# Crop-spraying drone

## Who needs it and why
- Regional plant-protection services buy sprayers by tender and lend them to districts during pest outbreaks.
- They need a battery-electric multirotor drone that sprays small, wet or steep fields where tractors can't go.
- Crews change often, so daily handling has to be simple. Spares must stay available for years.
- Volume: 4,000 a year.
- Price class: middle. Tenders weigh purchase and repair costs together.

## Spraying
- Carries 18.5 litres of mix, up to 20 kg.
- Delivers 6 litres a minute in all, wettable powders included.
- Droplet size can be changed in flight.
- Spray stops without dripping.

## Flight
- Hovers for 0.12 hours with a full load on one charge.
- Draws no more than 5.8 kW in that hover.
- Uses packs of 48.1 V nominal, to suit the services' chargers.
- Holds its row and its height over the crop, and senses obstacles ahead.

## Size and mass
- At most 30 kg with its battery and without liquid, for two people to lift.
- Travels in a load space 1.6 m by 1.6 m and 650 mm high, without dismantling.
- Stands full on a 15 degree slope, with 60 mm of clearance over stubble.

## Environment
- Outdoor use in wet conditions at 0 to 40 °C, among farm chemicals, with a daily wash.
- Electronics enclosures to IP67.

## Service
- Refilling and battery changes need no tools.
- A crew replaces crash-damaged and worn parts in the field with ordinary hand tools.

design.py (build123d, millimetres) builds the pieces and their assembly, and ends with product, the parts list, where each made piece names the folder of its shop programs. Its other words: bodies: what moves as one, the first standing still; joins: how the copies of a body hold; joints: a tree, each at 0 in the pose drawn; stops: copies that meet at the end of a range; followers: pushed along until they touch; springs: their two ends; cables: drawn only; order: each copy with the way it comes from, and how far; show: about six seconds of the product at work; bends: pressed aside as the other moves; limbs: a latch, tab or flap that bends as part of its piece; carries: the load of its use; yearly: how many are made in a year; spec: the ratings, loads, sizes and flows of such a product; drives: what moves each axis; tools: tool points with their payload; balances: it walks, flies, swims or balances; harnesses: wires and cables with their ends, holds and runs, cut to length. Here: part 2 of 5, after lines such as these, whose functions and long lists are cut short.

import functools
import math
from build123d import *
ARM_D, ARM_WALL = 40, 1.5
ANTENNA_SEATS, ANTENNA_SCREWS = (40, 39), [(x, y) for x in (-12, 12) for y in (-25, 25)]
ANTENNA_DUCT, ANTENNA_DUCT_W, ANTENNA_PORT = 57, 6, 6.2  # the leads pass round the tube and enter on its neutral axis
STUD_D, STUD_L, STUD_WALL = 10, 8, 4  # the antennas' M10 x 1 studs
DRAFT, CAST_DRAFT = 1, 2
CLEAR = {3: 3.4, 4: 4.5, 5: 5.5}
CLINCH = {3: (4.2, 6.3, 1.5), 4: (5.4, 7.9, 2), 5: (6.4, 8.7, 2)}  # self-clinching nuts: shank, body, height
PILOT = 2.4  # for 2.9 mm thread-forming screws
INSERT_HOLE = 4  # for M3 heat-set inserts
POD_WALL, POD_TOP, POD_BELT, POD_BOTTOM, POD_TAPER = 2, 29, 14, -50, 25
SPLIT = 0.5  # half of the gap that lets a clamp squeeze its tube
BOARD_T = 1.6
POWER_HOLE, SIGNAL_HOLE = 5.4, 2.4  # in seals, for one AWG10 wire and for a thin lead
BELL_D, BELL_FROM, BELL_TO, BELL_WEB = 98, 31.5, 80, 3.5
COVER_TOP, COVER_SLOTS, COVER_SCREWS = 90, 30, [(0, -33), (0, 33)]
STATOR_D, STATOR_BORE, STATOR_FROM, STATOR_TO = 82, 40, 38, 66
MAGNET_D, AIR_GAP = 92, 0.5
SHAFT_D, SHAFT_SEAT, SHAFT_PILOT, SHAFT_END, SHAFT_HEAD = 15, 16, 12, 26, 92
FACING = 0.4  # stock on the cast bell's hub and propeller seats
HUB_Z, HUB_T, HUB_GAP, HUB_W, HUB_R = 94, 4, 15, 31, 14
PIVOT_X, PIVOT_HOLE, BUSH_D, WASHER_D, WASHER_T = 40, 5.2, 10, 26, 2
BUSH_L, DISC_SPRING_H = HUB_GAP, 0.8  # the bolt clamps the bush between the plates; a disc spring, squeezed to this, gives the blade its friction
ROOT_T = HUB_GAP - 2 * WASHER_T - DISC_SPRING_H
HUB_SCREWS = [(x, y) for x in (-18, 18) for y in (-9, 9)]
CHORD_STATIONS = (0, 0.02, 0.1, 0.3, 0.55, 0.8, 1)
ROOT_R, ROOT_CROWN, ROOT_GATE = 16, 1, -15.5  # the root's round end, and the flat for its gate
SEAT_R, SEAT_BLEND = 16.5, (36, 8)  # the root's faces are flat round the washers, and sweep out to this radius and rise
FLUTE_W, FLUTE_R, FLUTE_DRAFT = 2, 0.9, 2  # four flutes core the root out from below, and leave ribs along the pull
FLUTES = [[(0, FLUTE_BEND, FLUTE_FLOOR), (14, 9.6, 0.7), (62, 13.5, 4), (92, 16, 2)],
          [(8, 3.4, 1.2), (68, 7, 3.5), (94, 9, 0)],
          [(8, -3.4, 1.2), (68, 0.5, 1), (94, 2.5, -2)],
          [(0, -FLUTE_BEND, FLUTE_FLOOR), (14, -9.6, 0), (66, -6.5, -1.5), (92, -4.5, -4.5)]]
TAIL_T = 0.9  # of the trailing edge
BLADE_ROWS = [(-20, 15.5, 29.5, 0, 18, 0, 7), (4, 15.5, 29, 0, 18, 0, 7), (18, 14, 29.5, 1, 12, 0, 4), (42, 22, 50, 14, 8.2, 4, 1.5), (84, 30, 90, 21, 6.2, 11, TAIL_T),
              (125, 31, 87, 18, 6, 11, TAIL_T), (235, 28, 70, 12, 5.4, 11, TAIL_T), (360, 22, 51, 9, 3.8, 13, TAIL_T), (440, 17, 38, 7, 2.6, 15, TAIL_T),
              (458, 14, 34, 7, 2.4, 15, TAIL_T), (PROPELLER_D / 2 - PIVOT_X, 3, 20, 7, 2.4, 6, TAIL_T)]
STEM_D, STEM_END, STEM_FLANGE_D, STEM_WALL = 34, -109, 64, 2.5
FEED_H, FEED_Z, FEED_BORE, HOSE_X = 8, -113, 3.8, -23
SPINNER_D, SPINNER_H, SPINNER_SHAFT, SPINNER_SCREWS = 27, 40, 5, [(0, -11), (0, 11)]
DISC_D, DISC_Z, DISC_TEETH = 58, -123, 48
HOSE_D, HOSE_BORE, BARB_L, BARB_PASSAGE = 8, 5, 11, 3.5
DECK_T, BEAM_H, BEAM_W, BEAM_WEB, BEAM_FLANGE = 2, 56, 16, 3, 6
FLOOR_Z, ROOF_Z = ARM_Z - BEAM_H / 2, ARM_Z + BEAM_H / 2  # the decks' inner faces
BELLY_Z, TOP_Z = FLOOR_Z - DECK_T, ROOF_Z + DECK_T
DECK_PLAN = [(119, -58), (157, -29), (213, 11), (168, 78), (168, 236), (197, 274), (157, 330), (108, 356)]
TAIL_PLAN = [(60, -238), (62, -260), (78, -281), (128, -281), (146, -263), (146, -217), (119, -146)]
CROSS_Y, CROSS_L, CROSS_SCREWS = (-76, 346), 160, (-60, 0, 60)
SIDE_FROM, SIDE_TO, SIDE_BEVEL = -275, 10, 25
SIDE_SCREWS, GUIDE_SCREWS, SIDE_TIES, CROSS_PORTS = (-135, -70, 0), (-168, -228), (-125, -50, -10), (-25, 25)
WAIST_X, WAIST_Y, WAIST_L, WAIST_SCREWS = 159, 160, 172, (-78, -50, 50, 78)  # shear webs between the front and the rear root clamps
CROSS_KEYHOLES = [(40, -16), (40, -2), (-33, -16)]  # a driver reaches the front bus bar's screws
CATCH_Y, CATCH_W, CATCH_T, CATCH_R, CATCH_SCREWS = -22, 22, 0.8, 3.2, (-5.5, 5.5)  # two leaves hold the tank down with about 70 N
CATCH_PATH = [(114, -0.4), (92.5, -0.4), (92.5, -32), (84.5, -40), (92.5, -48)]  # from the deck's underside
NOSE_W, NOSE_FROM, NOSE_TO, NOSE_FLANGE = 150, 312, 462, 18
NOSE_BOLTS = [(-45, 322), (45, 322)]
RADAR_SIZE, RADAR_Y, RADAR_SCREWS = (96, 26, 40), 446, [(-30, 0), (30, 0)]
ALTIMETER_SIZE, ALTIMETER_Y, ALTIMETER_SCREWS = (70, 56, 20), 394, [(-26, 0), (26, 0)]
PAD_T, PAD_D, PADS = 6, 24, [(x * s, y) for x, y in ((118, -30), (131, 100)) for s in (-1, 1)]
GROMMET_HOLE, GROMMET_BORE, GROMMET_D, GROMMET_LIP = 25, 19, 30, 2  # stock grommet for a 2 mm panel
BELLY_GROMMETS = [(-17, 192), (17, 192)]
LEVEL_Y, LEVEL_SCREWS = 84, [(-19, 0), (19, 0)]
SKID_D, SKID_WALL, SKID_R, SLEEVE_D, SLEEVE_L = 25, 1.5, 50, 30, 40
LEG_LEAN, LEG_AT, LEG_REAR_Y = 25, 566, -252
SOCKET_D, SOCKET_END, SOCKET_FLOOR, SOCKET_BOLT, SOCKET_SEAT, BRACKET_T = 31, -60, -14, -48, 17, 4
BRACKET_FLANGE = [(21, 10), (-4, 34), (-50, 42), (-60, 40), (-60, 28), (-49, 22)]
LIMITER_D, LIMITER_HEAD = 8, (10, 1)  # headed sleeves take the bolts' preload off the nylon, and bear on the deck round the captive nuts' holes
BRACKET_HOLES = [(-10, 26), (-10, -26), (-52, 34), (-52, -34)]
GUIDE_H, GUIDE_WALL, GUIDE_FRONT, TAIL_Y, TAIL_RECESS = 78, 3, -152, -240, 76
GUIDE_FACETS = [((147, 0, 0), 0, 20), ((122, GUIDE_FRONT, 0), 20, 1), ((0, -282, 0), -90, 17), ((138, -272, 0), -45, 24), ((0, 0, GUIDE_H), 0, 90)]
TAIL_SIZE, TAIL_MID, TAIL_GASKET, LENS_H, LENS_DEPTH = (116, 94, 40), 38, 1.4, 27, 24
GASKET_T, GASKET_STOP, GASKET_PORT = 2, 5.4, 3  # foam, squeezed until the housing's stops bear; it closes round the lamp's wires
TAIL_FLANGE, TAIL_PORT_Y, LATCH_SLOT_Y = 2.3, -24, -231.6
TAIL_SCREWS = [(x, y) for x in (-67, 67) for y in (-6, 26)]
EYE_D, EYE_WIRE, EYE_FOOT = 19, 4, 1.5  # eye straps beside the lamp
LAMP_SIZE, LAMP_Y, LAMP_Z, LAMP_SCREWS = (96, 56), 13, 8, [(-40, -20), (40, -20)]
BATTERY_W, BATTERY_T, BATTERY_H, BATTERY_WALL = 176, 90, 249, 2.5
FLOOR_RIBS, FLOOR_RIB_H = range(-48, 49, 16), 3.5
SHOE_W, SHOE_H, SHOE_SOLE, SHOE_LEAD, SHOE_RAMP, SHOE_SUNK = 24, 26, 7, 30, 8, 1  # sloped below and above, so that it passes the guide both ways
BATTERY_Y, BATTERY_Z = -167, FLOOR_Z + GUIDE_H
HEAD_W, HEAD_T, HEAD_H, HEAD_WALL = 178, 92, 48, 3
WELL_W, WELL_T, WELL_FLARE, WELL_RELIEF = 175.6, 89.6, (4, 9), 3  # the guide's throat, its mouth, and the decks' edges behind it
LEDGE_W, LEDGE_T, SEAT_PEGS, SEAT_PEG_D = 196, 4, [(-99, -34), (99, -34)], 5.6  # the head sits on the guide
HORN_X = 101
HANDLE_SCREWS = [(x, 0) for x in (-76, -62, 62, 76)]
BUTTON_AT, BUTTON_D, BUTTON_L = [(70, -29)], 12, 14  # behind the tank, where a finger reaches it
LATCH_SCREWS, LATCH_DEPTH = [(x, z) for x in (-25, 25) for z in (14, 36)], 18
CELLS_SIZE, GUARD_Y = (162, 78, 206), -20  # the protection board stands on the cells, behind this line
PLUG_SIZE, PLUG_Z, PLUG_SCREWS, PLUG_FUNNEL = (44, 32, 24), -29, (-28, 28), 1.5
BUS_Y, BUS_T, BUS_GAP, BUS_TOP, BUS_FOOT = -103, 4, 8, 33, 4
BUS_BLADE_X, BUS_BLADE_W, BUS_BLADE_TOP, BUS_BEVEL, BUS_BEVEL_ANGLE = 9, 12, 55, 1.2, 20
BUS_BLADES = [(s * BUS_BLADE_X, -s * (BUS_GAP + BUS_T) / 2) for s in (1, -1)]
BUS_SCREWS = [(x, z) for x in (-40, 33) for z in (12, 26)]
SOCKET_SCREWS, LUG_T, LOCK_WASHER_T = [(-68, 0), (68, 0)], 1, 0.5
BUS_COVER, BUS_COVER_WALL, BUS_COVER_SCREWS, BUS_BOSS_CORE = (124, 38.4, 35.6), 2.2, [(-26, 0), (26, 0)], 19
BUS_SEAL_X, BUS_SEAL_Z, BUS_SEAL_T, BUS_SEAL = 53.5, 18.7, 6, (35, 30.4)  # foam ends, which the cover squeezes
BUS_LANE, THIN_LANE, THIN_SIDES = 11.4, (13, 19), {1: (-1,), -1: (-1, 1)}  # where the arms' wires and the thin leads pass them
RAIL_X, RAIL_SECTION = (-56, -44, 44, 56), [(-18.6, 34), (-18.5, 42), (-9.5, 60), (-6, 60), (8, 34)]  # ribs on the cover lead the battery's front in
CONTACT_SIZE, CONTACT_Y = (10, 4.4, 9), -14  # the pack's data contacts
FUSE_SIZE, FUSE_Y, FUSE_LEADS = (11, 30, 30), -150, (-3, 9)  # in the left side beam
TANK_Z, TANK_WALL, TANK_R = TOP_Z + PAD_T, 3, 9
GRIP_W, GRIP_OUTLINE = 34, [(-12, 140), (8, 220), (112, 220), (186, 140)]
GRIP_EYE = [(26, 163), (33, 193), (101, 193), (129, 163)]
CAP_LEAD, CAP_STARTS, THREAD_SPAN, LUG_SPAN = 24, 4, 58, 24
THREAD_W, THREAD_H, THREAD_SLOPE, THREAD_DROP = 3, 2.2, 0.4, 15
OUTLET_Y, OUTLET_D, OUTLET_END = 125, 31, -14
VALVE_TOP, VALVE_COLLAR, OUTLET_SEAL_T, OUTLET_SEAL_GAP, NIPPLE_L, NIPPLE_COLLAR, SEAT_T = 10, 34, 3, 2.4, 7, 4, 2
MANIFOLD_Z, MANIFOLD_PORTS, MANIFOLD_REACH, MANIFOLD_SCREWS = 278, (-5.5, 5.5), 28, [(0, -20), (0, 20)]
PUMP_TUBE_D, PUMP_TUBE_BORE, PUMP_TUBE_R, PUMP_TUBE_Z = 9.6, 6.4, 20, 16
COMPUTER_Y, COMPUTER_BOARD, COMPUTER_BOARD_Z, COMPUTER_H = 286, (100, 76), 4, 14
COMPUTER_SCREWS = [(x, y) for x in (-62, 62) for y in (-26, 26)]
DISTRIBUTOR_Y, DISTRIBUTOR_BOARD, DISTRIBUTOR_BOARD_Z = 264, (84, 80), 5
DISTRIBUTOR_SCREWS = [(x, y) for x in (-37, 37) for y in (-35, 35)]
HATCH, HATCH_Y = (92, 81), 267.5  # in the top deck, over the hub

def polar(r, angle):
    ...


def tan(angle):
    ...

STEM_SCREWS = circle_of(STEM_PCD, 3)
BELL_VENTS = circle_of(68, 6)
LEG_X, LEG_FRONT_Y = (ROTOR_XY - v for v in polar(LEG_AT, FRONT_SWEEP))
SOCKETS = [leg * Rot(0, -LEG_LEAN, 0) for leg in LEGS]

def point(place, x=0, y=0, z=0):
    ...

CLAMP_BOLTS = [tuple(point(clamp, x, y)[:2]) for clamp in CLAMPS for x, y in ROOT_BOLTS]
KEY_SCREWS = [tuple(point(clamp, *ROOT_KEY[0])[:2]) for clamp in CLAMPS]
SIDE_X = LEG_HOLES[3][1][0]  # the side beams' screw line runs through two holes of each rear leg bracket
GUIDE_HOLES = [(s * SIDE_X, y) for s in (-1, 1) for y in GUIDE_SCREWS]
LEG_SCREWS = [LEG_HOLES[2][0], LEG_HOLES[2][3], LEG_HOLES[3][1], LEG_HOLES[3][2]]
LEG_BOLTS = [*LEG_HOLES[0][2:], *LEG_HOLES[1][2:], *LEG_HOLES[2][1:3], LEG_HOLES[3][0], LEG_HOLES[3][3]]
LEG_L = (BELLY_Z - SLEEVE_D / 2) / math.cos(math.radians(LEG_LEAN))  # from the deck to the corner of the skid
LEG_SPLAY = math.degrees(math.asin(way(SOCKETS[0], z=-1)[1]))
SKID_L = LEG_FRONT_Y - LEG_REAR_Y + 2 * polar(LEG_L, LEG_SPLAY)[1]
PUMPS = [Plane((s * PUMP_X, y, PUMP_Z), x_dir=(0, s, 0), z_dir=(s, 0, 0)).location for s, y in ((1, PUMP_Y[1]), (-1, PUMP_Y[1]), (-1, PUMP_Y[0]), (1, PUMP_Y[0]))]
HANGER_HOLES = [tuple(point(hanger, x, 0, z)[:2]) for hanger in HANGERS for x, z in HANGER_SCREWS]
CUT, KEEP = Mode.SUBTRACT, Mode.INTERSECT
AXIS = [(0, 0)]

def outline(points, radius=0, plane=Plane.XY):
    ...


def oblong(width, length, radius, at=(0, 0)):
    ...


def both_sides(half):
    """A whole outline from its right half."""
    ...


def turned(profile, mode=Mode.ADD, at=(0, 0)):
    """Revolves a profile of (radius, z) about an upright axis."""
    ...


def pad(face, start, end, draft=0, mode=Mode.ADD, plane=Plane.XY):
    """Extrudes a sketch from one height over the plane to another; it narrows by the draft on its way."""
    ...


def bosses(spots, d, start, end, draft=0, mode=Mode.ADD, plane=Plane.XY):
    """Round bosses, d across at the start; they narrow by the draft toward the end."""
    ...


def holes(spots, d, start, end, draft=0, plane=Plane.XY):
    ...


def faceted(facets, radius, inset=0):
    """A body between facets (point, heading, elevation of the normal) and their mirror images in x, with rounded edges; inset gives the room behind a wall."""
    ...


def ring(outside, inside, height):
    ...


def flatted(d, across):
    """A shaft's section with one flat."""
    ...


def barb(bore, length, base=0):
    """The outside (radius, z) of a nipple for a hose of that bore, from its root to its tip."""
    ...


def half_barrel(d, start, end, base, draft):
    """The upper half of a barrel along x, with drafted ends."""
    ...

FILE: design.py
def make_stator():
    with BuildPart() as stator:
        turned([(STATOR_BORE / 2 + 0.5, STATOR_FROM), (STATOR_D / 2, STATOR_FROM), (STATOR_D / 2, STATOR_TO), (STATOR_BORE / 2, STATOR_TO), (STATOR_BORE / 2, STATOR_FROM + 0.5)])
        with PolarLocations(STATOR_D / 2, 24):
            pad(oblong(1.6, 2.5, 0), STATOR_FROM, STATOR_TO, mode=CUT)
        turned([(26, STATOR_FROM - 3.5), (40, STATOR_FROM - 3.5), (40, STATOR_TO + 3.5), (26, STATOR_TO + 3.5)])  # winding heads
    return stator.part


def make_magnet_ring():
    bore = STATOR_D + 2 * AIR_GAP
    with BuildPart() as magnets:
        bosses(AXIS, MAGNET_D - 0.06, STATOR_FROM - 2, STATOR_TO + 2)
        chamfer(magnets.edges().sort_by(Axis.Z)[-1], 0.5)
        holes(AXIS, bore, STATOR_FROM - 2, STATOR_TO + 2)
        with PolarLocations(bore / 2, 28):
            pad(oblong(4.6, 1.2, 0), STATOR_FROM - 2, STATOR_TO + 2, mode=CUT)
    return magnets.part


def make_motor_bell(cast=False):
    r, web, seat, hub, step = BELL_D / 2, BELL_TO - BELL_WEB, MAGNET_D / 2, SHAFT_SEAT / 2, STATOR_TO + 2
    stock = FACING * cast
    head, foot = SHAFT_HEAD + stock, STATOR_TO - stock
    bore = [(hub - 0.9, head), (hub - 0.3, foot)] if cast else [(hub, head), (hub, foot)]
    skirt = [(seat - 0.3, BELL_FROM)] if cast else [(seat, step), (seat, BELL_FROM + 0.5), (seat + 0.5, BELL_FROM)]
    with BuildPart() as bell:
        turned([(r, BELL_FROM), (r - 0.7, BELL_TO), (12.5, BELL_TO), (12, head), *bore, (10 - stock * 2 / 3, foot), (12, STATOR_TO + 3), (12.5, web), (seat - 1.8, web), (seat - 1.3, step), *skirt])
        bosses(HUB_SCREWS, 8.7, BELL_TO, HUB_Z + stock, 1.5)
        holes(BELL_VENTS, 16, web, BELL_TO, 4)  # cooling air
        if not cast:
            holes(HUB_SCREWS, 4, web, HUB_Z)
            holes(COVER_SCREWS, 3, web, BELL_TO)
    return bell.part


def cover_room():
    with BuildPart() as room:
        turned([(0, BELL_TO), (46.3, BELL_TO), (46.2, 82.5), (41.8, COVER_TOP - 2), (0, COVER_TOP - 2)])
    return room.part


def make_motor_cover():
    """Turns with the bell and flings the cooling air out through its slots."""
    r = BELL_D / 2 - 0.7
    with BuildPart() as cover:
        turned([(0, BELL_TO), (r, BELL_TO), (r - 0.1, 83.2), (43.8, 88.8), (42, COVER_TOP), (0, COVER_TOP)])
        add(cover_room(), mode=CUT)
        holes(AXIS, 50, BELL_TO, COVER_TOP)
        with PolarLocations(46.5, COVER_SLOTS):
            pad(outline([(-3.6, -3.9), (3.6, -0.9), (3.6, 4.1), (-3.6, 1.1)]), COVER_TOP, 83.6, DRAFT, CUT)
        bosses(COVER_SCREWS, 10.4, COVER_TOP - 1, BELL_TO, DRAFT)
        holes(COVER_SCREWS, 6.8, COVER_TOP, BELL_TO + 2, DRAFT)
        holes(COVER_SCREWS, CLEAR[3], BELL_TO, BELL_TO + 2)
    return cover.part


# Propellers

def make_hub_plate():
    with BuildPart() as plate:
        with BuildSketch():
            RectangleRounded(2 * PIVOT_X + HUB_W, HUB_W, HUB_R)
        extrude(amount=HUB_T)
        holes(AXIS, SHAFT_PILOT, 0, HUB_T)
        holes(HUB_SCREWS, 4.2, 0, HUB_T)
        holes([(-PIVOT_X, 0), (PIVOT_X, 0)], PIVOT_HOLE, 0, HUB_T)
    return plate.part


def make_pivot_bush():
    return ring(BUSH_D - 0.2, PIVOT_HOLE, BUSH_L)


def aerofoil(row, side):
    """Points from the leading to the trailing edge: side 1 on top, -1 below, 0 on the camber line."""
    x, lead, chord, pitch, thick, height, tail = row
    camber, points = 0.04 * chord * min(pitch / 7, 1), []
    for t in CHORD_STATIONS:
        half = 1.3 * (thick - tail / 3) * math.sqrt(t) * (1 - t) + tail / 2 * t
        back, drop = polar(t * chord, pitch)
        points.append(Vector(x, lead - back, height - drop + 4 * camber * t * (1 - t) + side * half))
    return points


def blade_rows():
    """The blade's rows with their corners cut twice, which rounds its outline."""
    rows = BLADE_ROWS
    for _ in range(2):
        between = [tuple(u + (v - u) * t for u, v in zip(a, b)) for a, b in zip(rows, rows[1:]) for t in (0.25, 0.75)]
        rows = [rows[0], *between[1:-1], rows[-1]]
    return rows


def root_flutes(over=0):
    half = FLUTE_W / 2 + over
    with BuildSketch(Plane.YZ) as sketch:
        Polygon(*both_sides([(half + ROOT_T * tan(FLUTE_DRAFT), -ROOT_T), (half, over)]), align=None)
        fillet(sketch.vertices().group_by(Axis.Y)[-1], FLUTE_R + over)
    section = sketch.sketch.face()
    with BuildPart() as flutes:
        revolve(Pos(*FLUTES[0][0]) * section, Axis.Z, 180)
        for start, *_ in FLUTES[1:-1]:  # round ends
            revolve(Pos(*start) * section.split(Plane.XZ, Keep.BOTTOM), Axis(start, (0, 0, 1)), 180)
        for floor in FLUTES:
            loft([Pos(*at) * section for at in floor], ruled=True)
    return flutes.solids()


@functools.cache
def make_ccw_blade():
    """Along x from its pivot, leading edge to +y."""
    sections, boss, (reach, rise) = [], ROOT_T / 2, SEAT_BLEND
    steps = [1 - math.sqrt(t) for t in CHORD_STATIONS[:0:-1]] + [1 + math.sqrt(t) for t in CHORD_STATIONS]
    for row in blade_rows():
        top, under = aerofoil(row, 1), aerofoil(row, -1)
        crown = aerofoil(row, 0)[-1] - Vector(0, (row[-1] - TAIL_T) / 4, 0)  # the trailing edge is rounded where it is thick
        sections.append(Face(Wire([Edge.make_spline(under[:0:-1] + top, parameters=steps), Edge.make_spline([top[-1], crown, under[-1]])])))
    with BuildPart() as blade:
        loft(sections)
        with BuildSketch(Plane.XZ):  # seats for the washers
            with BuildLine():
                Polyline((reach, boss + rise), (0, boss + rise), (0, boss), (SEAT_R, boss))
                TangentArc((SEAT_R, boss), (reach, boss + rise), tangent=(1, 0))
            make_face()
            mirror(about=Plane.XZ)
        revolve(axis=Axis.Z, mode=CUT)
        with BuildSketch(Plane.YZ):  # the round end
            with BuildLine():
                rim = ThreePointArc((ROOT_R - ROOT_CROWN, -boss - 1), (ROOT_R, 0), (ROOT_R - ROOT_CROWN, boss + 1))
                Polyline(rim @ 1, (reach, boss + 1), (reach, -boss - 1), rim @ 0)
            make_face()
        revolve(axis=Axis.Z, revolution_arc=180, mode=CUT)
        split(bisect_by=Plane.YZ.offset(ROOT_GATE))  # flat for the gate
        holes(AXIS, BUSH_D, -boss, boss)
        add(root_flutes(), mode=CUT)
    return blade.part


def make_cw_blade():
    with BuildPart() as blade:
        mirror(make_ccw_blade(), Plane.XZ)
    return blade.part


# Atomizers

def make_atomizer_stem():
    r, under = STEM_D / 2, POD_BOTTOM - STEM_WALL
    with BuildPart() as stem:
        turned([(0, STEM_END), (r - 0.5, STEM_END), (r + 0.4, under), (STEM_FLANGE_D / 2 - 0.1, under), (STEM_FLANGE_D / 2, POD_BOTTOM), (0, POD_BOTTOM)])
        with Locations(*(Rot(0, 0, s * a) for a in (30, 60, 90, 150) for s in (1, -1))):
            pad(oblong(9, 2, 0, (r + 2, 0)), under, under - 10, DRAFT)
        holes(AXIS, STEM_D - 4, POD_BOTTOM, STEM_END + STEM_WALL, DRAFT)
        holes(STEM_SCREWS, CLEAR[3], under, POD_BOTTOM)
        holes([(HOSE_X, 0)], HOSE_D + 2, under, POD_BOTTOM)
        holes(AXIS, SPINNER_SHAFT + 3, STEM_END, STEM_END + STEM_WALL)
        holes(SPINNER_SCREWS, CLEAR[3], STEM_END, STEM_END + STEM_WALL)
    return stem.part


def make_feed_collar():
    """Leads the liquid from the hose to the disc's hub; a ball closes the cross passage."""
    low, lug = STEM_END - FEED_H, [(HOSE_X, 0)]
    with BuildPart() as collar:
        bosses(AXIS, STEM_D + 1, STEM_END, low, DRAFT)
        holes(AXIS, STEM_D - 3, low, STEM_END - 2, DRAFT)
        bosses(AXIS, 15.6, STEM_END, low, DRAFT)
        pad(oblong(25, 8, 2, (HOSE_X + 4.5, 0)), STEM_END, low, DRAFT)
        turned([(0, STEM_END), *barb(HOSE_BORE, BARB_L, STEM_END), (0, STEM_END + BARB_L)], at=lug[0])
        holes(AXIS, 12, low, STEM_END, DRAFT)
        holes(SPINNER_SCREWS, CLEAR[3], STEM_END - 2, STEM_END)
        holes(lug, BARB_PASSAGE - 0.1, STEM_END + BARB_L, FEED_Z, 0.5)
        holes([(0, FEED_Z)], FEED_BORE, HOSE_X - 8, 0, 0.5, Plane.YZ)
    return collar.part


def make_atomizer_motor():
    with BuildPart() as motor:
        bosses(AXIS, SPINNER_D, 0, SPINNER_H)
        holes(AXIS, SPINNER_SHAFT + 0.05, 0, SPINNER_H - 8)
        holes(SPINNER_SCREWS, 3, 0, 7)
    return motor.part


def make_atomizer_shaft():
    end = DISC_Z - STEM_END - STEM_WALL
    with BuildPart() as shaft:
        bosses(AXIS, SPINNER_SHAFT, end + 12, SPINNER_H - 8.1)
        pad(flatted(SPINNER_SHAFT, SPINNER_SHAFT - 0.5), end, end + 12)
        holes(AXIS, 3, end, end + 8)
    return shaft.part


def make_atomizer_disc():
    """The shaft's end lies at z = 0. Vanes spin the liquid up, and it leaves from the teeth."""
    r = DISC_D / 2
    with BuildPart() as disc:
        turned([(0, -2.5), (3, -2.5), (3.1, -6.5), (4.1, -6.5), (6.5, -2.5), (14, -2.5), (r - 5, 0.5), (r - 2, 0.5), (r - 2, 2), (r - 5.5, 2), (13.5, -0.5), (4.6, -0.5), (4.4, 11), (0, 11)])
        with BuildSketch(Plane.XY.offset(0.5)):
            Polygon(*(polar(r - 1.5 * (k % 2), 180 * k / DISC_TEETH) for k in range(2 * DISC_TEETH)), align=None)
            Circle(r - 3, mode=CUT)
        extrude(amount=1.5)
        with PolarLocations(0, 12):
            pad(outline([(10, -1), (14, -1), (r - 6, 1.2), (r - 6, 2.4), (10, 2.4)]), -0.5, 0.5, plane=Plane.XZ)
        pad(flatted(SPINNER_SHAFT + 0.05, SPINNER_SHAFT - 0.45), 0, 3, mode=CUT)
        pad(flatted(SPINNER_SHAFT + 0.22, SPINNER_SHAFT - 0.28), 11, 3, 0.55, CUT)
        holes(AXIS, 3.2, -2.5, 0)
    return disc.part


# Antenna posts

def antenna_duct(wall=0):
    return half_barrel(ANTENNA_DUCT + 2 * wall, -ANTENNA_DUCT_W / 2 - wall, ANTENNA_DUCT_W / 2 + wall, SPLIT, DRAFT)


def antenna_clamp(seat, d, screw_hole):
    """Half a clamp with a hollow column for the antenna's stud and nut, and a duct for its lead."""
    with BuildPart() as clamp:
        add(half_barrel(ARM_D + 6, -22, 22, SPLIT, DRAFT))
        add(antenna_duct(2))
        bosses(AXIS, d, seat, SPLIT, -DRAFT)
        bosses(ANTENNA_SCREWS, 8, SPLIT, 10, DRAFT)
        holes(AXIS, d - 5, seat - STUD_WALL, SPLIT, -DRAFT)
        add(antenna_duct(), mode=CUT)
        holes(AXIS, ARM_D, -ARM_D, ARM_D, plane=Plane.YZ)
        holes(ANTENNA_SCREWS, screw_hole + 0.1, 10, SPLIT, 0.55)
        holes(AXIS, STUD_D + 0.4, seat, seat - STUD_WALL, DRAFT)
    return clamp.part


def make_antenna_post():
    with BuildPart() as post:
        add(antenna_clamp(ANTENNA_SEATS[0], 32, PILOT))
        turned([(14.1, 39), (16, 39), (15.7, 66), (14.4, 66)])
        with PolarLocations(18, 4):  # ribs up the column
            pad(oblong(6, 4, 0), 21, 62, 0.7)
        add(antenna_duct(), mode=CUT)
    return post.part


def make_antenna_saddle():
    return antenna_clamp(ANTENNA_SEATS[1], 26, CLEAR[3])


def make_rtk_antenna():
    with BuildPart() as antenna:
        turned([(0, -STUD_L), (STUD_D / 2, -STUD_L), (STUD_D / 2, 0), (14, 0), (14, 62), (13, 63), (0, 63)])
    return antenna.part


def make_link_antenna():
    with BuildPart() as antenna:
        turned([(0, -STUD_L), (STUD_D / 2, -STUD_L), (STUD_D / 2, 0), (9.5, 0), (8.5, 72), (7.5, 73), (0, 73)])
    return antenna.part


# Frame

def sump_window():
    """In both decks; they take the tank's side loads."""
    return outline(both_sides([(74.5, -63.2), (89.2, -48.5), (89.2, 50.5), (68.5, 71.2)]), 10)


def beam_screws():
    """The last three are the front crossbeam's."""
    return ([(s * SIDE_X, y) for s in (-1, 1) for y in SIDE_SCREWS] + [(s * WAIST_X, WAIST_Y + y) for s in (-1, 1) for y in WAIST_SCREWS]
            + [(x, y) for y in CROSS_Y for x in CROSS_SCREWS])


def catch_screws():
    return [(s * SIDE_X, CATCH_Y + y) for s in (1, -1) for y in CATCH_SCREWS]


def shifted(spots, y):
    return [(a, b + y) for a, b in spots]


def top_deck_nuts():
    return {3: shifted(COMPUTER_SCREWS, COMPUTER_Y)}

def bottom_deck_nuts():
    return {3: shifted(DISTRIBUTOR_SCREWS, DISTRIBUTOR_Y) + shifted(LEVEL_SCREWS, LEVEL_Y), 4: shifted(SOCKET_SCREWS, BUS_Y) + shifted(MANIFOLD_SCREWS, OUTLET_Y), 5: LEG_BOLTS}


def make_top_deck(drilled=True):
    side, front = WELL_W / 2 + 2 * WELL_RELIEF, BUS_Y + RAIL_SECTION[3][0]  # clear of the battery on its way
    with BuildPart() as deck:
        pad(outline(both_sides([(66, -88), (66, front), (side, front), (side, -148), (119, -148), *DECK_PLAN]), 5), 0, DECK_T)
        pad(sump_window(), 0, DECK_T, mode=CUT)
        for s in (-1, 1):  # hand holes over the hoses
            pad(oblong(80, 52, 12, (s * 73, 114)), 0, DECK_T, mode=CUT)
        pad(oblong(*HATCH, 6, (0, HATCH_Y)), 0, DECK_T, mode=CUT)
        holes([(0, OUTLET_Y)], VALVE_COLLAR + 6, 0, DECK_T)
        holes(CLAMP_BOLTS + KEY_SCREWS, CLEAR[5], 0, DECK_T)
        holes(beam_screws(), CLEAR[4], 0, DECK_T)
        for d, spots in top_deck_nuts().items() if drilled else ():
            holes(spots, CLINCH[d][0], 0, DECK_T)
    return deck.part


def make_bottom_deck(drilled=True):
    with BuildPart() as deck:
        pad(outline(both_sides([*TAIL_PLAN, *DECK_PLAN]), 4), 0, DECK_T)
        pad(sump_window(), 0, DECK_T, mode=CUT)
        pad(oblong(WELL_W + WELL_RELIEF, WELL_T + 1.5 * WELL_RELIEF, 6, (0, BATTERY_Y + WELL_RELIEF / 4)), 0, DECK_T, mode=CUT)
        holes([point(pump, s * PUMP_TUBE_R, 0, PUMP_TUBE_Z)[:2] for pump in PUMPS for s in (-1, 1)], 22, 0, DECK_T)
        holes(BELLY_GROMMETS, GROMMET_HOLE, 0, DECK_T)
        holes([(0, DISTRIBUTOR_Y)], 12, 0, DECK_T)  # clears the stub of the hub tray's sprue
        holes(CLAMP_BOLTS + LEG_SCREWS + NOSE_BOLTS, CLEAR[5], 0, DECK_T)
        holes(beam_screws() + catch_screws() + HANGER_HOLES, CLEAR[4], 0, DECK_T)
        holes(shifted(MANIFOLD_SCREWS, OUTLET_Y), CLEAR[3], 0, DECK_T)
        for d, spots in bottom_deck_nuts().items() if drilled else ():
            holes(spots, CLINCH[d][0], 0, DECK_T)
    return deck.part


def beam_section():
    """The channel of all six beams, (across, up) from its screw line; it is also the cable duct"""
    back, lip, h = 9, 9 - BEAM_W, BEAM_H / 2
    return [(lip, -h), (back, -h), (back, h), (lip, h), (lip, h - BEAM_FLANGE), (back - BEAM_WEB, h - BEAM_FLANGE), (back - BEAM_WEB, BEAM_FLANGE - h), (lip, BEAM_FLANGE - h)]


def side_beam_threads():
    """(y, flange, thread) with flange 1 on top."""
    return ([(y, s, 4) for y in SIDE_SCREWS for s in (-1, 1)] + [(y, 1, 4) for y in GUIDE_SCREWS] + [(CATCH_Y + y, -1, 4) for y in CATCH_SCREWS]
            + [(y, -1, 5) for _, y in LEG_SCREWS[2:]])


@functools.cache
def make_right_side_beam():
    h = BEAM_H / 2
    with BuildPart() as beam:
        pad(outline(beam_section()), -SIDE_TO, -SIDE_FROM, plane=Plane.XZ)
        split(bisect_by=Plane((0, SIDE_FROM, -h), z_dir=(0, 1, -tan(SIDE_BEVEL))))
        for y, s, d in side_beam_threads():
            holes([(0, y)], d, s * h, s * (h - BEAM_FLANGE))
        holes([(y, z) for y in SIDE_TIES for z in (-10, 10)], 5, 0, BEAM_W, plane=Plane.YZ)  # for cable ties
    return beam.part


def make_left_side_beam():
    with BuildPart() as beam:
        mirror(make_right_side_beam(), Plane.YZ)
    return beam.part


def make_crossbeam():
    with BuildPart() as beam:
        pad(outline(beam_section()), -CROSS_L / 2, CROSS_L / 2, plane=Plane.YZ)
        holes([(x, 0) for x in CROSS_SCREWS], 4, -BEAM_H, BEAM_H)
        holes([(x, 0) for x in CROSS_PORTS], 20, -BEAM_W, BEAM_W, plane=Plane.XZ)
        holes(CROSS_KEYHOLES, 7, -BEAM_W, BEAM_W, plane=Plane.XZ)
    return beam.part


def make_waist_beam():
    with BuildPart() as beam:
        pad(outline(beam_section()), -WAIST_L / 2, WAIST_L / 2, plane=Plane.YZ)
        holes([(x, 0) for x in WAIST_SCREWS], 4, -BEAM_H, BEAM_H)
    return beam.part


def make_tank_catch():
    """A leaf under the deck whose nose snaps into the sump's dent"""
    with BuildPart() as catch:
        with BuildLine(Plane.XZ) as path:
            FilletPolyline(*CATCH_PATH, radius=CATCH_R + CATCH_T / 2)
        with BuildSketch(Plane(path.wire() @ 0, x_dir=(0, 1, 0), z_dir=path.wire() % 0)):
            Rectangle(CATCH_W, CATCH_T)
        sweep(path=path.wire())
        holes([(SIDE_X, y) for y in CATCH_SCREWS], CLEAR[4], -CATCH_T, 0)
    return catch.part


def nose_holes():
    return {CLEAR[5]: NOSE_BOLTS, CLEAR[4]: [(x, CROSS_Y[1]) for x in CROSS_SCREWS] + shifted(RADAR_SCREWS, RADAR_Y) + shifted(ALTIMETER_SCREWS, ALTIMETER_Y), 20: [(0, ALTIMETER_Y)]}


def make_nose_frame():
    """A channel with its flanges down; the underside of its web lies at z = 0"""
    with BuildPart() as frame:
        pad(oblong(NOSE_W, 100, 2 * DECK_T, (0, DECK_T - 50)), -NOSE_TO, -NOSE_FROM, plane=Plane.XZ)
        pad(oblong(NOSE_W - 2 * DECK_T, 100, DECK_T, (0, -50)), -NOSE_TO, -NOSE_FROM, mode=CUT, plane=Plane.XZ)
        split(bisect_by=Plane.XY.offset(DECK_T - NOSE_FLANGE))
        for d, spots in nose_holes().items():
            holes(spots, d, 0, DECK_T)
    return frame.part


def sensor_box(size, screws):
    with BuildPart() as box:
        pad(oblong(*size[:2], 6), 0, size[2])
        fillet(box.edges().group_by(Axis.Z)[-1], 3)
        holes(screws, 4, 0, 8)
    return box.part


def make_obstacle_radar():
    return sensor_box(RADAR_SIZE, RADAR_SCREWS)


def make_terrain_radar():
    return sensor_box(ALTIMETER_SIZE, ALTIMETER_SCREWS)


def make_level_sensor():
    with BuildPart() as sensor:
        pad(oblong(46, 12, 3), 0, 3)
        pad(oblong(28, 18, 3, (0, -3)), 0, 28)
        holes(LEVEL_SCREWS, CLEAR[3], 0, 3)
    return sensor.part


def make_tank_pad():
    with BuildPart() as piece:
        bosses(AXIS, PAD_D, 0, PAD_T)
    return piece.part


# Landing gear

BRACKET_DECK = Plane.XY.rotated((0, LEG_LEAN, 0))  # the deck's underside, seen from a leg


def lobed(lobes, plane):
    """A section round three circles (x, y, r), joined by shallow arcs."""
    with BuildSketch(plane) as sketch:
        with BuildLine():
            arcs = [CenterArc((x, y), r, start, sweep) for (x, y, r), (start, sweep) in zip(lobes, ((-60, 120), (80, 90), (190, 90)))]
            for a, b in zip(arcs, arcs[1:] + arcs[:1]):
                Spline(a @ 1, b @ 0, tangents=(a % 1, b % 0))
        make_face()
    return sketch.sketch.face()


def bracket_body(wall=0):
    r = SOCKET_D / 2 - wall
    with BuildPart() as body:
        loft([lobed([(0, 0, r)] * 3, Plane.XY.offset(SOCKET_END)), lobed([(2, 0, r + 1), (-38, 17, 8 - wall), (-38, -17, 8 - wall)], BRACKET_DECK.offset(wall / 2 - 1))], ruled=True)
    return body.part


def bracket_pocket():
    with BuildPart() as pocket:
        add(bracket_body(3))
        holes(AXIS, SOCKET_D + 0.6, SOCKET_END, 40, 0.5)
        pad(oblong(100, 100, 0, (45, 0)), SOCKET_END, 40, DRAFT, CUT)
    return pocket.part


def make_leg_bracket(cast=False):
    """z runs up the leg from where its axis meets the deck."""
    r = SOCKET_D / 2
    flange = outline([(x, s * y) for s in (1, -1) for x, y in BRACKET_FLANGE[::s]], 4, BRACKET_DECK)
    with BuildPart() as bracket:
        loft([lobed([(0, 0, r)] * 3, Plane.XY.offset(SOCKET_END)), lobed([(2, 0, r + 1), (-38, 17, 8), (-38, -17, 8)], BRACKET_DECK.offset(-1))], ruled=True)
        extrude(flange, amount=BRACKET_T / math.cos(math.radians(LEG_LEAN)), dir=(0, 0, -1))
        pad(oblong(10, 2 * SOCKET_SEAT + 0.7, 1), SOCKET_BOLT + 42, SOCKET_BOLT - 6, 0.5)  # seats for the cross bolt
        add(bracket_pocket(), mode=CUT)
        holes(AXIS, SKID_D + 0.1, SOCKET_FLOOR, SOCKET_END, -0.5)
        holes(AXIS, SKID_D + 0.5, SOCKET_FLOOR + 3, 10, -DRAFT)
        if not cast:
            holes(BRACKET_HOLES, LIMITER_D, -BRACKET_T - 1, 0, plane=BRACKET_DECK)
            holes([(0, SOCKET_BOLT)], CLEAR[4], -SOCKET_D, SOCKET_D, plane=Plane.XZ)
    return bracket.part


def skid_path():
    """The centre line's corners: the runner lies along x, the legs rise to +y."""
    rise, lean = polar(LEG_L + SOCKET_FLOOR, LEG_SPLAY)
    return [(lean - SKID_L / 2, rise), (-SKID_L / 2, 0), (SKID_L / 2, 0), (SKID_L / 2 - lean, rise)]


def skid_place(side):
    front, rear = (Vector(point(SOCKETS[k], z=-LEG_L)) for k in ((0, 3) if side > 0 else (1, 2)))
    up = Vector(side * LEG_X - front.X, 0, BELLY_Z - front.Z)
    return Plane((front + rear) / 2, x_dir=(0, side, 0), z_dir=Vector(0, side, 0).cross(up)).location


def skid_bolts():
    return [Plane(skid_place(1).inverse() * SOCKETS[k] * Pos(0, 0, SOCKET_BOLT) * Rot(90, 0, 0)) for k in (0, 3)]


def make_skid():
    with BuildPart() as skid:
        with BuildLine() as path:
            FilletPolyline(*skid_path(), radius=SKID_R)
        with BuildSketch(Plane(path.wire() @ 0, z_dir=path.wire() % 0)):
            Circle(SKID_D / 2)
            Circle(SKID_D / 2 - SKID_WALL, mode=CUT)
        sweep(path=path.wire())
        for plane in skid_bolts():
            holes(AXIS, CLEAR[4], -SKID_D, SKID_D, plane=plane)
    return skid.part


def make_skid_sleeve():
    return ring(SLEEVE_D, SKID_D + 0.05, SLEEVE_L)


# Tail

TAIL_WALL = Plane((0, TAIL_Y, 0), x_dir=(1, 0, 0), z_dir=(0, -1, tan(DRAFT)))  # the guide's rear face, y up it


@functools.cache
def guide_body(wall=0):
    with BuildPart() as body:
        add(faceted([*GUIDE_FACETS, ((0, -100, 0), 90, 0), ((0, 0, -30), 0, -90)], 10, wall))
        pad(oblong(400, 200, 0, (0, GUIDE_FRONT - 100 + wall)), -wall, GUIDE_H + 1, DRAFT, KEEP)
        spread = 2 * (wall + (GUIDE_H + 1) * tan(DRAFT))
        pad(oblong(WELL_W + spread, 2 * WELL_T + spread, 7 + wall, (0, BATTERY_Y + WELL_T / 2)), GUIDE_H + 1, -5, DRAFT, CUT)
        flare, drop = WELL_FLARE
        mouth = spread + 2 * flare * (1 + 1 / drop) + wall / 5
        pad(oblong(WELL_W + mouth, 2 * WELL_T + mouth, 7 + wall + flare, (0, BATTERY_Y + WELL_T / 2)), GUIDE_H + 1, GUIDE_H - drop - 3, math.degrees(math.atan2(flare, drop)), CUT)
        pad(oblong(2 * TAIL_RECESS + spread, 100 + spread, 3 + wall, (0, TAIL_Y - 50)), GUIDE_H + 1, -5, DRAFT, CUT)
    return body.part


def make_battery_guide(cast=False):
    """The tail bridge: it guides and seats the battery, takes its latch, and forms the rear legs' shoulders."""
    with BuildPart() as guide:
        add(guide_body())
        add(guide_body(GUIDE_WALL), mode=CUT)
        bosses(GUIDE_HOLES, 13, BEAM_H, GUIDE_H - 2, -DRAFT)
        holes(GUIDE_HOLES, 8.4, BEAM_H + GUIDE_WALL, GUIDE_H, -DRAFT)
        holes(GUIDE_HOLES, CLEAR[4], BEAM_H, BEAM_H + GUIDE_WALL)
        for s in (-1, 1):  # horns lead the battery in
            loft([Pos(0, 0, GUIDE_H - 1) * oblong(3.6, 38, 0, (s * HORN_X, GUIDE_FRONT - 21)), Pos(0, 0, GUIDE_H + 30) * oblong(2.4, 5, 0, (s * HORN_X, GUIDE_FRONT - 5.5))])
            pad(oblong(8, 5.2, 1, (s * TAIL_SCREWS[-1][0], TAIL_Y + 4.2)), GUIDE_H - 2, TAIL_MID + TAIL_SCREWS[0][1] - 5, 0.55)  # behind the lamp's screws
        bosses(shifted(SEAT_PEGS, BATTERY_Y), SEAT_PEG_D, GUIDE_H, GUIDE_H + LEDGE_T + 1, 12)
        pad(oblong(28, 8, 1, (0, LATCH_SLOT_Y + 4)), GUIDE_H - GUIDE_WALL, GUIDE_H, mode=CUT)
        if not cast:
            holes(shifted(TAIL_SCREWS, TAIL_MID), PILOT, -11, 1, plane=TAIL_WALL)
            holes([(0, TAIL_MID + TAIL_PORT_Y)], 12, -GUIDE_WALL - 1, 1, plane=TAIL_WALL)
    return guide.part


def lens_room(wall=0):
    """The top of the tail housing that the lens takes."""
    w, h, depth = TAIL_SIZE
    with BuildPart() as room:
        pad(oblong(2 * w, 2 * (LENS_H + wall), 0, (0, h / 2)), depth + 1, depth - LENS_DEPTH - wall, DRAFT)
    return room.part


def tail_body(wall=0):
    w, h, depth = TAIL_SIZE
    with BuildPart() as body:
        pad(oblong(w - 2 * wall, h - 2 * wall, 8 - wall), 0, depth - wall, DRAFT)
        fillet(body.edges().group_by(Axis.Z)[-1], 4 - wall)
    return body.part


def make_tail_housing():
    """z points aft from the gasket, y up."""
    w, h, depth = TAIL_SIZE
    step, posts = depth - LENS_DEPTH, shifted(LAMP_SCREWS, LAMP_Y)
    with BuildPart() as housing:
        add(tail_body())
        add(lens_room(), mode=CUT)
        pad(oblong(2 * TAIL_SCREWS[-1][0] + 12, 44, 5, (0, 10)), 0, TAIL_FLANGE, DRAFT)
        for y in (-36, -26, -16, 10):  # ribs down the sides and under the floor
            pad(oblong(w + 8, 2.2, 0, (0, y)), 0, depth - 6, 0.5)
        for x in range(-40, 41, 16):
            pad(oblong(2.2, 12, 0, (x, 3 - h / 2)), 0, depth - 6, 0.5)
        add(tail_body(2) - lens_room(2), mode=CUT)
        pad(oblong(w - 20, LENS_H - 12, 2, (0, (h - LENS_H) / 2 - 0.5)), step - 2, step, mode=CUT)
        bosses(posts, 5.6, LAMP_Z + BOARD_T, depth - 1, -0.5)
        holes(posts, PILOT + 0.1, LAMP_Z + BOARD_T, LAMP_Z + 12, 0.55)
        bosses(TAIL_SCREWS, GASKET_STOP, 0, -TAIL_GASKET)
        holes(TAIL_SCREWS, CLEAR[3], -TAIL_GASKET, TAIL_FLANGE)
    return housing.part


def lens_body(wall=0):
    w, h, depth = TAIL_SIZE
    with BuildPart() as body:
        pad(oblong(w - 0.6 - 2 * wall, LENS_H - 1 - 2 * wall, 7 - wall, (0, (h - LENS_H) / 2 + 0.2)), depth - LENS_DEPTH, depth - wall, DRAFT)
        fillet(body.edges().group_by(Axis.Z)[-1], 4 - wall)
    return body.part


def make_status_lens():
    with BuildPart() as lens:
        add(lens_body())
        add(lens_body(2), mode=CUT)
    return lens.part


def gasket_outline():
    w, h, ear = TAIL_SIZE[0] / 2 - 1, TAIL_SIZE[1] / 2, TAIL_SCREWS[-1][0] + 6
    return both_sides([(w, -h), (w, -12), (ear, -12), (ear, 32), (w, 32), (w, h)])


def make_tail_gasket():
    with BuildPart() as gasket:
        pad(outline(gasket_outline(), 4), 0, GASKET_T)
        holes(TAIL_SCREWS, GASKET_STOP, 0, GASKET_T)
        holes([(0, TAIL_PORT_Y)], GASKET_PORT, 0, GASKET_T)
    return gasket.part


def make_eye_strap():
    """Along y; its feet stand on z = 0."""
    span = TAIL_SCREWS[1][1] - TAIL_SCREWS[0][1]
    with BuildPart() as strap:
        with Locations(Plane.YZ):
            Torus(EYE_D / 2, EYE_WIRE / 2)
        split(bisect_by=Plane.XY)
        for s in (-1, 1):
            pad(oblong(8, 13, 3.5, (0, s * (span / 2 - 2.7))), 0, EYE_FOOT)
        holes([(0, -span / 2), (0, span / 2)], CLEAR[3], 0, EYE_FOOT)
    return strap.part


def bare_board(size, screws):
    with BuildPart() as board:
        pad(oblong(*size, 3), 0, BOARD_T)
        holes(screws, 3.2, 0, BOARD_T)
    return board.part


def make_lamp_board():
    return bare_board(LAMP_SIZE, LAMP_SCREWS)


# Battery and power socket

BATTERY_FRONT = Plane((0, BATTERY_T / 2, 0), x_dir=(-1, 0, 0), z_dir=(0, 1, -tan(0.5)))  # the case's front wall, y up it
HEAD_BACK = Plane((0, -HEAD_T / 2, 0), x_dir=(1, 0, 0), z_dir=(0, -1, tan(DRAFT)))


def battery_body(wall=0):
    with BuildPart() as body:
        pad(oblong(BATTERY_W - 2 * wall, BATTERY_T - 2 * wall, 9 - wall), 0, wall - BATTERY_H, 0.5)
    return body.part


def shoe_zone(side=1):
    return oblong(2 * SHOE_W, 2 * BATTERY_T, 0, (side * BATTERY_W / 2, 0))


def make_battery_case(cast=False):
    with BuildPart() as rebates:
        for s in (-1, 1):
            pad(shoe_zone(s), -BATTERY_H, SHOE_H - BATTERY_H)
        add(battery_body(SHOE_SUNK), mode=CUT)
    with BuildPart() as case:
        add(battery_body())
        for x in FLOOR_RIBS:
            pad(oblong(2, BATTERY_T - 5, 0, (x, 0)), -BATTERY_H, -BATTERY_H - FLOOR_RIB_H, 2)
        bosses(AXIS, 7, -BATTERY_H, -BATTERY_H - FLOOR_RIB_H, 2)
        add([battery_body(BATTERY_WALL), rebates.part], mode=CUT)
        pad(oblong(26, 300, 12, (0, -275)), -0.8, 1, mode=CUT, plane=Plane(Rot(0, 0, 180) * BATTERY_FRONT.location))  # band down the back
        if not cast:
            holes([(x, PLUG_Z) for x in PLUG_SCREWS], INSERT_HOLE, -4, 1, plane=BATTERY_FRONT)
            holes([(0, PLUG_Z)], 22, -4, 1, plane=BATTERY_FRONT)
    return case.part


def make_battery_shoe():
    """A rubber shoe over one end of the case's floor, with a guard at each corner; its lip is sunk flush in the case."""
    w, t, knee, top = WELL_W - 1.2, WELL_T - 1.2, 2 - BATTERY_H, SHOE_H - BATTERY_H
    with BuildPart() as foot:
        pad(oblong(w, t, 8.5), knee, top - SHOE_RAMP)
        pad(oblong(w, t, 8.5), top - SHOE_RAMP, top, 8.5)
        pad(oblong(w, t, 8.5), knee, -BATTERY_H - SHOE_SOLE, SHOE_LEAD)
        pad(shoe_zone(), -BATTERY_H - SHOE_SOLE, top, mode=KEEP)
        pad(oblong(60, BATTERY_T - 44, 0, (BATTERY_W / 2, 0)), SHOE_SUNK - BATTERY_H, 0, mode=CUT)
        pad(oblong(8, BATTERY_T - 44, 0, (BATTERY_W / 2, 0)), -BATTERY_H - SHOE_SOLE, 0, mode=CUT)
        with GridLocations(0, 14, 1, 5):  # tread
            pad(oblong(10, 10, 2, (BATTERY_W / 2 - SHOE_W + 9, 0)), -BATTERY_H - SHOE_SOLE, -BATTERY_H - 2.5, 3, CUT)
        add(battery_body(SHOE_SUNK), mode=CUT)
    return foot.part


def make_cell_stack():
    with BuildPart() as cells:
        pad(oblong(*CELLS_SIZE[:2], 5), 0, CELLS_SIZE[2])
        pad(oblong(130, 16, 2, (0, GUARD_Y - 8)), CELLS_SIZE[2], CELLS_SIZE[2] + 36)
    return cells.part


def head_body(wall=0):
    with BuildPart() as body:
        pad(oblong(HEAD_W - 2 * wall, HEAD_T - 2 * wall, 10 - wall), 0, HEAD_H - wall, DRAFT)
        chamfer(body.edges().group_by(Axis.Z)[-1], 5 - wall / 2)
        pad(oblong(104 + 2 * wall, 66 + 2 * wall, 10 + wall, (0, 2)), HEAD_H, 22 - wall, 3, CUT)  # room for the fingers
    return body.part


def make_battery_head(cast=False):
    """Its ledges carry the battery on the guide, whose pegs keep the latch in its slot."""
    with BuildPart() as head:
        add(head_body())
        pad(oblong(LEDGE_W, 48, 2, (0, -13)), 0, LEDGE_T, DRAFT)
        bosses(SEAT_PEGS, 12, 0, LEDGE_T, DRAFT)
        add(head_body(HEAD_WALL), mode=CUT)
        holes(SEAT_PEGS, SEAT_PEG_D + 0.6, 0, LEDGE_T, 12)
        holes(HANDLE_SCREWS, INSERT_HOLE, HEAD_H - HEAD_WALL, HEAD_H)
        holes(BUTTON_AT, BUTTON_D + 0.2, HEAD_H - HEAD_WALL, HEAD_H)
        if not cast:
            holes(LATCH_SCREWS, INSERT_HOLE, -5, 1, plane=HEAD_BACK)
    return head.part


def make_battery_button():
    """The panel's face lies at z = 0."""
    with BuildPart() as button:
        turned([(0, -BUTTON_L), (BUTTON_D / 2, -BUTTON_L), (BUTTON_D / 2, 0), (7.5, 0), (7.5, 1), (6.5, 2), (0, 2)])
    return button.part


def make_head_guard():
    """A rubber cap over one end of the head."""
    with BuildPart() as guard:
        pad(oblong(HEAD_W + 4, HEAD_T + 4, 12), 12, HEAD_H - 5, DRAFT)
        pad(outline([(74, 12), (100, 12), (100, HEAD_H), (62, HEAD_H)]), -HEAD_T, HEAD_T, mode=KEEP, plane=Plane.XZ)
        pad(oblong(40, HEAD_T - 40, 0, (HEAD_W / 2, 0)), 0, HEAD_H - 14, mode=CUT)
        add(head_body(), mode=CUT)
    return guard.part


def make_battery_handle():
    with BuildPart() as handle:
        with BuildSketch(Plane.XZ):
            with BuildLine():
                Polyline((-52, 0), (-84, 0), (-84, 2.8), (-83, 4), (-58, 4))
                ThreePointArc((-58, 4), (0, 11), (58, 4))
                Polyline((58, 4), (83, 4), (84, 2.8), (84, 0), (52, 0))
                ThreePointArc((52, 0), (0, 5), (-52, 0))
            make_face()
        extrude(amount=12, both=True)
        pad(oblong(170, 22, 4), 0, 12, DRAFT, KEEP)
        holes(HANDLE_SCREWS, CLEAR[3], 0, 4)
    return handle.part


def latch_body(wall=0):
    with BuildPart() as body:
        pad(oblong(64 - 2 * wall, 36 - 2 * wall, 4.5 - wall, (0, 25)), 0, LATCH_DEPTH - wall, DRAFT)
    return body.part


def make_battery_latch():
    """z points aft from the head, y up from its rim. A thumb presses the leaf forward, and its barb leaves the tail bridge."""
    top, barb = LATCH_DEPTH, -GUIDE_WALL - 0.6
    with BuildPart() as latch:
        add(latch_body())
        add(latch_body(2.5), mode=CUT)
        bosses(LATCH_SCREWS, 9.6, 0, top - 1, -DRAFT)
        holes(LATCH_SCREWS, 6, 4, top, -DRAFT)
        holes(LATCH_SCREWS, CLEAR[3], 0, 4)
        pad(oblong(27, 40, 0, (0, 14)), 0, top, DRAFT, CUT)
        pad(oblong(22, 46, 0, (0, 12)), top - 2.5, top)
        pad(outline([(barb, top), (barb, top + 2), (barb - 1, top + 2), (-11, top)]), -11, 11, plane=Plane.YZ)
        pad(oblong(22, 3, 0, (0, 10)), top, top + 2)
        pad(oblong(24, 3, 1, (0, 39)), top, top - 1, 3, CUT)  # slot over the leaf
    return latch.part


def make_battery_plug():
    """Two blade receptacles that open downward through funnels; z stands out from the case's front wall."""
    w, depth, h = PLUG_SIZE
    socket = Plane((Pos(0, BATTERY_Y, BATTERY_Z) * BATTERY_FRONT.location * Pos(0, PLUG_Z, 0)).inverse() * Pos(0, BUS_Y, FLOOR_Z))
    mouth = BUS_COVER[2] + TAIL_GASKET - 0.4
    with BuildPart() as plug:
        pad(oblong(w, h, 2), 0, depth)
        pad(oblong(66, h, 3), 0, 4)
        holes([(x, 0) for x in PLUG_SCREWS], CLEAR[3], 0, 4)
        for blade in BUS_BLADES:
            pad(oblong(BUS_BLADE_W + 2, BUS_T + 0.05, 0, blade), 0, BUS_BLADE_TOP + 2, mode=CUT, plane=socket)
            pad(oblong(BUS_BLADE_W + 2 + 2 * PLUG_FUNNEL, BUS_T + 2 * PLUG_FUNNEL, 0, blade), mouth, mouth + 3.5, 25, CUT, socket)
    return plug.part


def bus_bar_outline():
    left, right = BUS_BLADE_X - BUS_BLADE_W / 2, BUS_BLADE_X + BUS_BLADE_W / 2
    return [(-47, 2), (40, 2), (40, BUS_TOP), (right, BUS_TOP), (right, BUS_BLADE_TOP), (left, BUS_BLADE_TOP), (left, BUS_TOP), (-47, BUS_TOP)]


def make_bus_bar(tapped=True):
    """y up from the deck; its blade is the socket's contact"""
    with BuildPart() as bar:
        pad(outline(bus_bar_outline(), 2), 0, BUS_T)
        heel = BUS_BLADE_TOP - BUS_BEVEL / tan(BUS_BEVEL_ANGLE)
        pad(outline([(0, 0), (heel, 0), (BUS_BLADE_TOP, BUS_BEVEL), (BUS_BLADE_TOP, BUS_T - BUS_BEVEL), (heel, BUS_T), (0, BUS_T)]), -50, 50, mode=KEEP, plane=Plane.YZ)
        if tapped:
            holes(BUS_SCREWS, 4, 0, BUS_T)
    return bar.part


BUS_BARS = [Rot(0, 0, a) * Plane.XZ.offset(BUS_GAP / 2).location for a in (0, 180)]


def make_power_socket(pockets=True):
    """Moulded round both bus bars, with a wall between them"""
    (w, depth, _), roof = BUS_COVER, BUS_COVER[2] - BUS_COVER_WALL
    with BuildPart() as socket:
        pad(oblong(w, depth, 3), 0, BUS_FOOT, DRAFT)
        pad(oblong(2 * SOCKET_SCREWS[1][0] + 12, 22, 4), 0, BUS_FOOT, DRAFT)
        pad(oblong(40, BUS_GAP + 2 * BUS_T + 6.4, 2), BUS_FOOT, BUS_TOP - 2, DRAFT)
        pad(oblong(2 * BUS_SEAL_X - 1, 2.6, 0), BUS_FOOT, roof, 0.6)
        pad(oblong(35, 4.6, 1), BUS_TOP + 1, BUS_FOOT - 1, 0.6, CUT)
        with GridLocations(CONTACT_SIZE[0] - 2.6, 0, 2, 1):
            pad(oblong(2.6, 6, 0, (0, CONTACT_Y + 0.6)), BUS_FOOT, contact_seat(), 0.6)
        bosses(BUS_COVER_SCREWS, 6.6, BUS_FOOT, roof, 0.6)
        holes(BUS_COVER_SCREWS, PILOT + 0.1, roof, roof - 12, 0.55)
        holes(BUS_COVER_SCREWS, 3.4, 0, BUS_BOSS_CORE, 0.6)
        holes(SOCKET_SCREWS, CLEAR[4] + 0.5, 0, BUS_FOOT)
        if pockets:
            add([place * make_bus_bar() for place in BUS_BARS], mode=CUT)
    return socket.part


def contact_seat():
    return BUS_COVER[2] + TAIL_GASKET - CONTACT_SIZE[2] - 0.1


def bus_windows():
    """(width, length, place) of what the plug reaches through the cover and its gasket."""
    return [(BUS_BLADE_W, BUS_T, blade) for blade in BUS_BLADES] + [(*CONTACT_SIZE[:2], (0, CONTACT_Y))]


def bus_room():
    """Inside the cover; the wires leave by its ends."""
    w, depth, top = BUS_COVER
    with BuildPart() as room:
        pad(oblong(w - 2 * BUS_COVER_WALL, depth - 2 * BUS_COVER_WALL, 0), BUS_FOOT, top - BUS_COVER_WALL, 0.55)
        pad(oblong(w + 4, depth - 2 * BUS_COVER_WALL - 3, 0), BUS_FOOT, top - BUS_COVER_WALL - 2, 0.55)
    return room.part


def make_bus_cover():
    """Keeps spilt mix off the bus bars, and guides the battery's front"""
    w, depth, top = BUS_COVER
    with BuildPart() as ribs:
        for x in RAIL_X:
            pad(oblong(3, depth, 0, (x, 0)), top - 1, RAIL_SECTION[2][1], 0.6)
        pad(outline(RAIL_SECTION), -w, w, mode=KEEP, plane=Plane.YZ)
    with BuildPart() as cover:
        pad(oblong(w, depth, 2), BUS_FOOT, top, 0.55)
        add(ribs.part)
        add(bus_room(), mode=CUT)
        for width, length, at in bus_windows():
            pad(oblong(width + 2.4, length + 0.6, 0, at), top - BUS_COVER_WALL, top, mode=CUT)
        holes(BUS_COVER_SCREWS, CLEAR[3], top - BUS_COVER_WALL, top)
    return cover.part


def plug_gasket_outline():
    return both_sides([(PLUG_SIZE[0] / 2 - 2, -19), (PLUG_SIZE[0] / 2 - 2, 14)])


def make_plug_gasket():
    """The seated plug squeezes it round the blades"""
    with BuildPart() as gasket:
        pad(outline(plug_gasket_outline(), 2), 0, GASKET_T)
        for width, length, at in bus_windows():
            pad(oblong(width, length, 0, at), 0, GASKET_T, mode=CUT)
    return gasket.part

def bus_seal_holes(thin):
    """By diameter: across the socket, and up from the seal's middle."""
    return {POWER_HOLE: [(s * BUS_LANE, z - BUS_SEAL_Z) for s in (-1, 1) for _, z in BUS_SCREWS[:2]], BUS_SEAL_T / 2: [(s * THIN_LANE[0], THIN_LANE[1] - BUS_SEAL_Z) for s in thin]}


def bus_seal(thin):
    """A knife slit to each hole lets the wires in"""
    with BuildPart() as seal:
        pad(oblong(*BUS_SEAL, 1), 0, BUS_SEAL_T)
        for d, spots in bus_seal_holes(thin).items():
            holes(spots, d, 0, BUS_SEAL_T)
    return seal.part


def make_right_bus_seal():
    return bus_seal(THIN_SIDES[1])


def make_left_bus_seal():
    return bus_seal(THIN_SIDES[-1])


def make_data_contact():
    w, length, h = CONTACT_SIZE
    with BuildPart() as contact:
        pad(oblong(w, length, 0.5), 0, h - 0.5)
        bosses([(-2, 0), (2, 0)], 1.5, h - 0.5, h)
    return contact.part


def make_fuse_holder():
    """Its back lies at x = 0; both leads leave toward +y, over the tab."""
    t, length, h = FUSE_SIZE
    eye = (SIDE_TIES[0] - FUSE_Y, -10)
    with BuildPart() as holder:
        pad(oblong(length, h, 3), 0, t, plane=Plane.YZ)
        pad(oblong(20, 10, 3, (eye[0] - 5, eye[1])), 0, 2, plane=Plane.YZ)
        holes([eye], CLEAR[4], 0, 2, plane=Plane.YZ)
    return holder.part


# Tank

def tank_grip(wall):
    with BuildPart() as grip:
        with BuildSketch(Plane.YZ) as side:
            add(outline(GRIP_OUTLINE, 12))
            add(outline(GRIP_EYE, 8), mode=CUT)
            if wall:
                offset(amount=-wall)
        extrude(amount=GRIP_W / 2 - wall, both=True)
        fillet([e for e in grip.edges() if abs(e.center().X) > 1], TANK_R - wall)
    return grip.part


def creases(part):
    """The edges at which two faces meet at an angle."""
    beside = {}
    for face in part.faces():
        for edge in face.edges():
            beside.setdefault(edge, []).append(face)
    return [e for e, faces in beside.items() if len(faces) == 2 and e.length > 0.01 and faces[0].normal_at(e @ 0.5).get_angle(faces[1].normal_at(e @ 0.5)) > 3]


def capsule(r, length, side):
    """A rod with round ends along y; its seam lies toward that side."""
    with BuildPart() as rod:
        with BuildSketch():
            SlotCenterToCenter(length, 2 * r, rotation=90)
            split(bisect_by=Plane.YZ, keep=Keep.TOP if side > 0 else Keep.BOTTOM)
        revolve(axis=Axis.Y)
    return rod.part


def thread_starts(section, span):
    """A section of (radius, z) swept along each start of the caps' thread, half of the span each way."""
    rise = CAP_LEAD * span / 360
    with BuildPart() as start:
        sweep(Pos(0, 0, -rise / 2) * outline(section, plane=Plane.XZ), Edge.make_helix(CAP_LEAD, rise, section[0][0], (0, 0, section[0][1] - rise / 2)), is_frenet=True)
    return [Rot(0, 0, 45 - span / 2 + 360 * k / CAP_STARTS) * start.part for k in range(CAP_STARTS)]


def neck_thread(neck, y, cap_z):
    section = [(neck / 2 + out, s * (THREAD_W / 2 - out * THREAD_SLOPE)) for out, s in ((-0.5, -1), (THREAD_H, -1), (THREAD_H, 1), (-0.5, 1))]
    return [Pos(0, y, cap_z - THREAD_DROP) * start for start in thread_starts(section, THREAD_SPAN)]
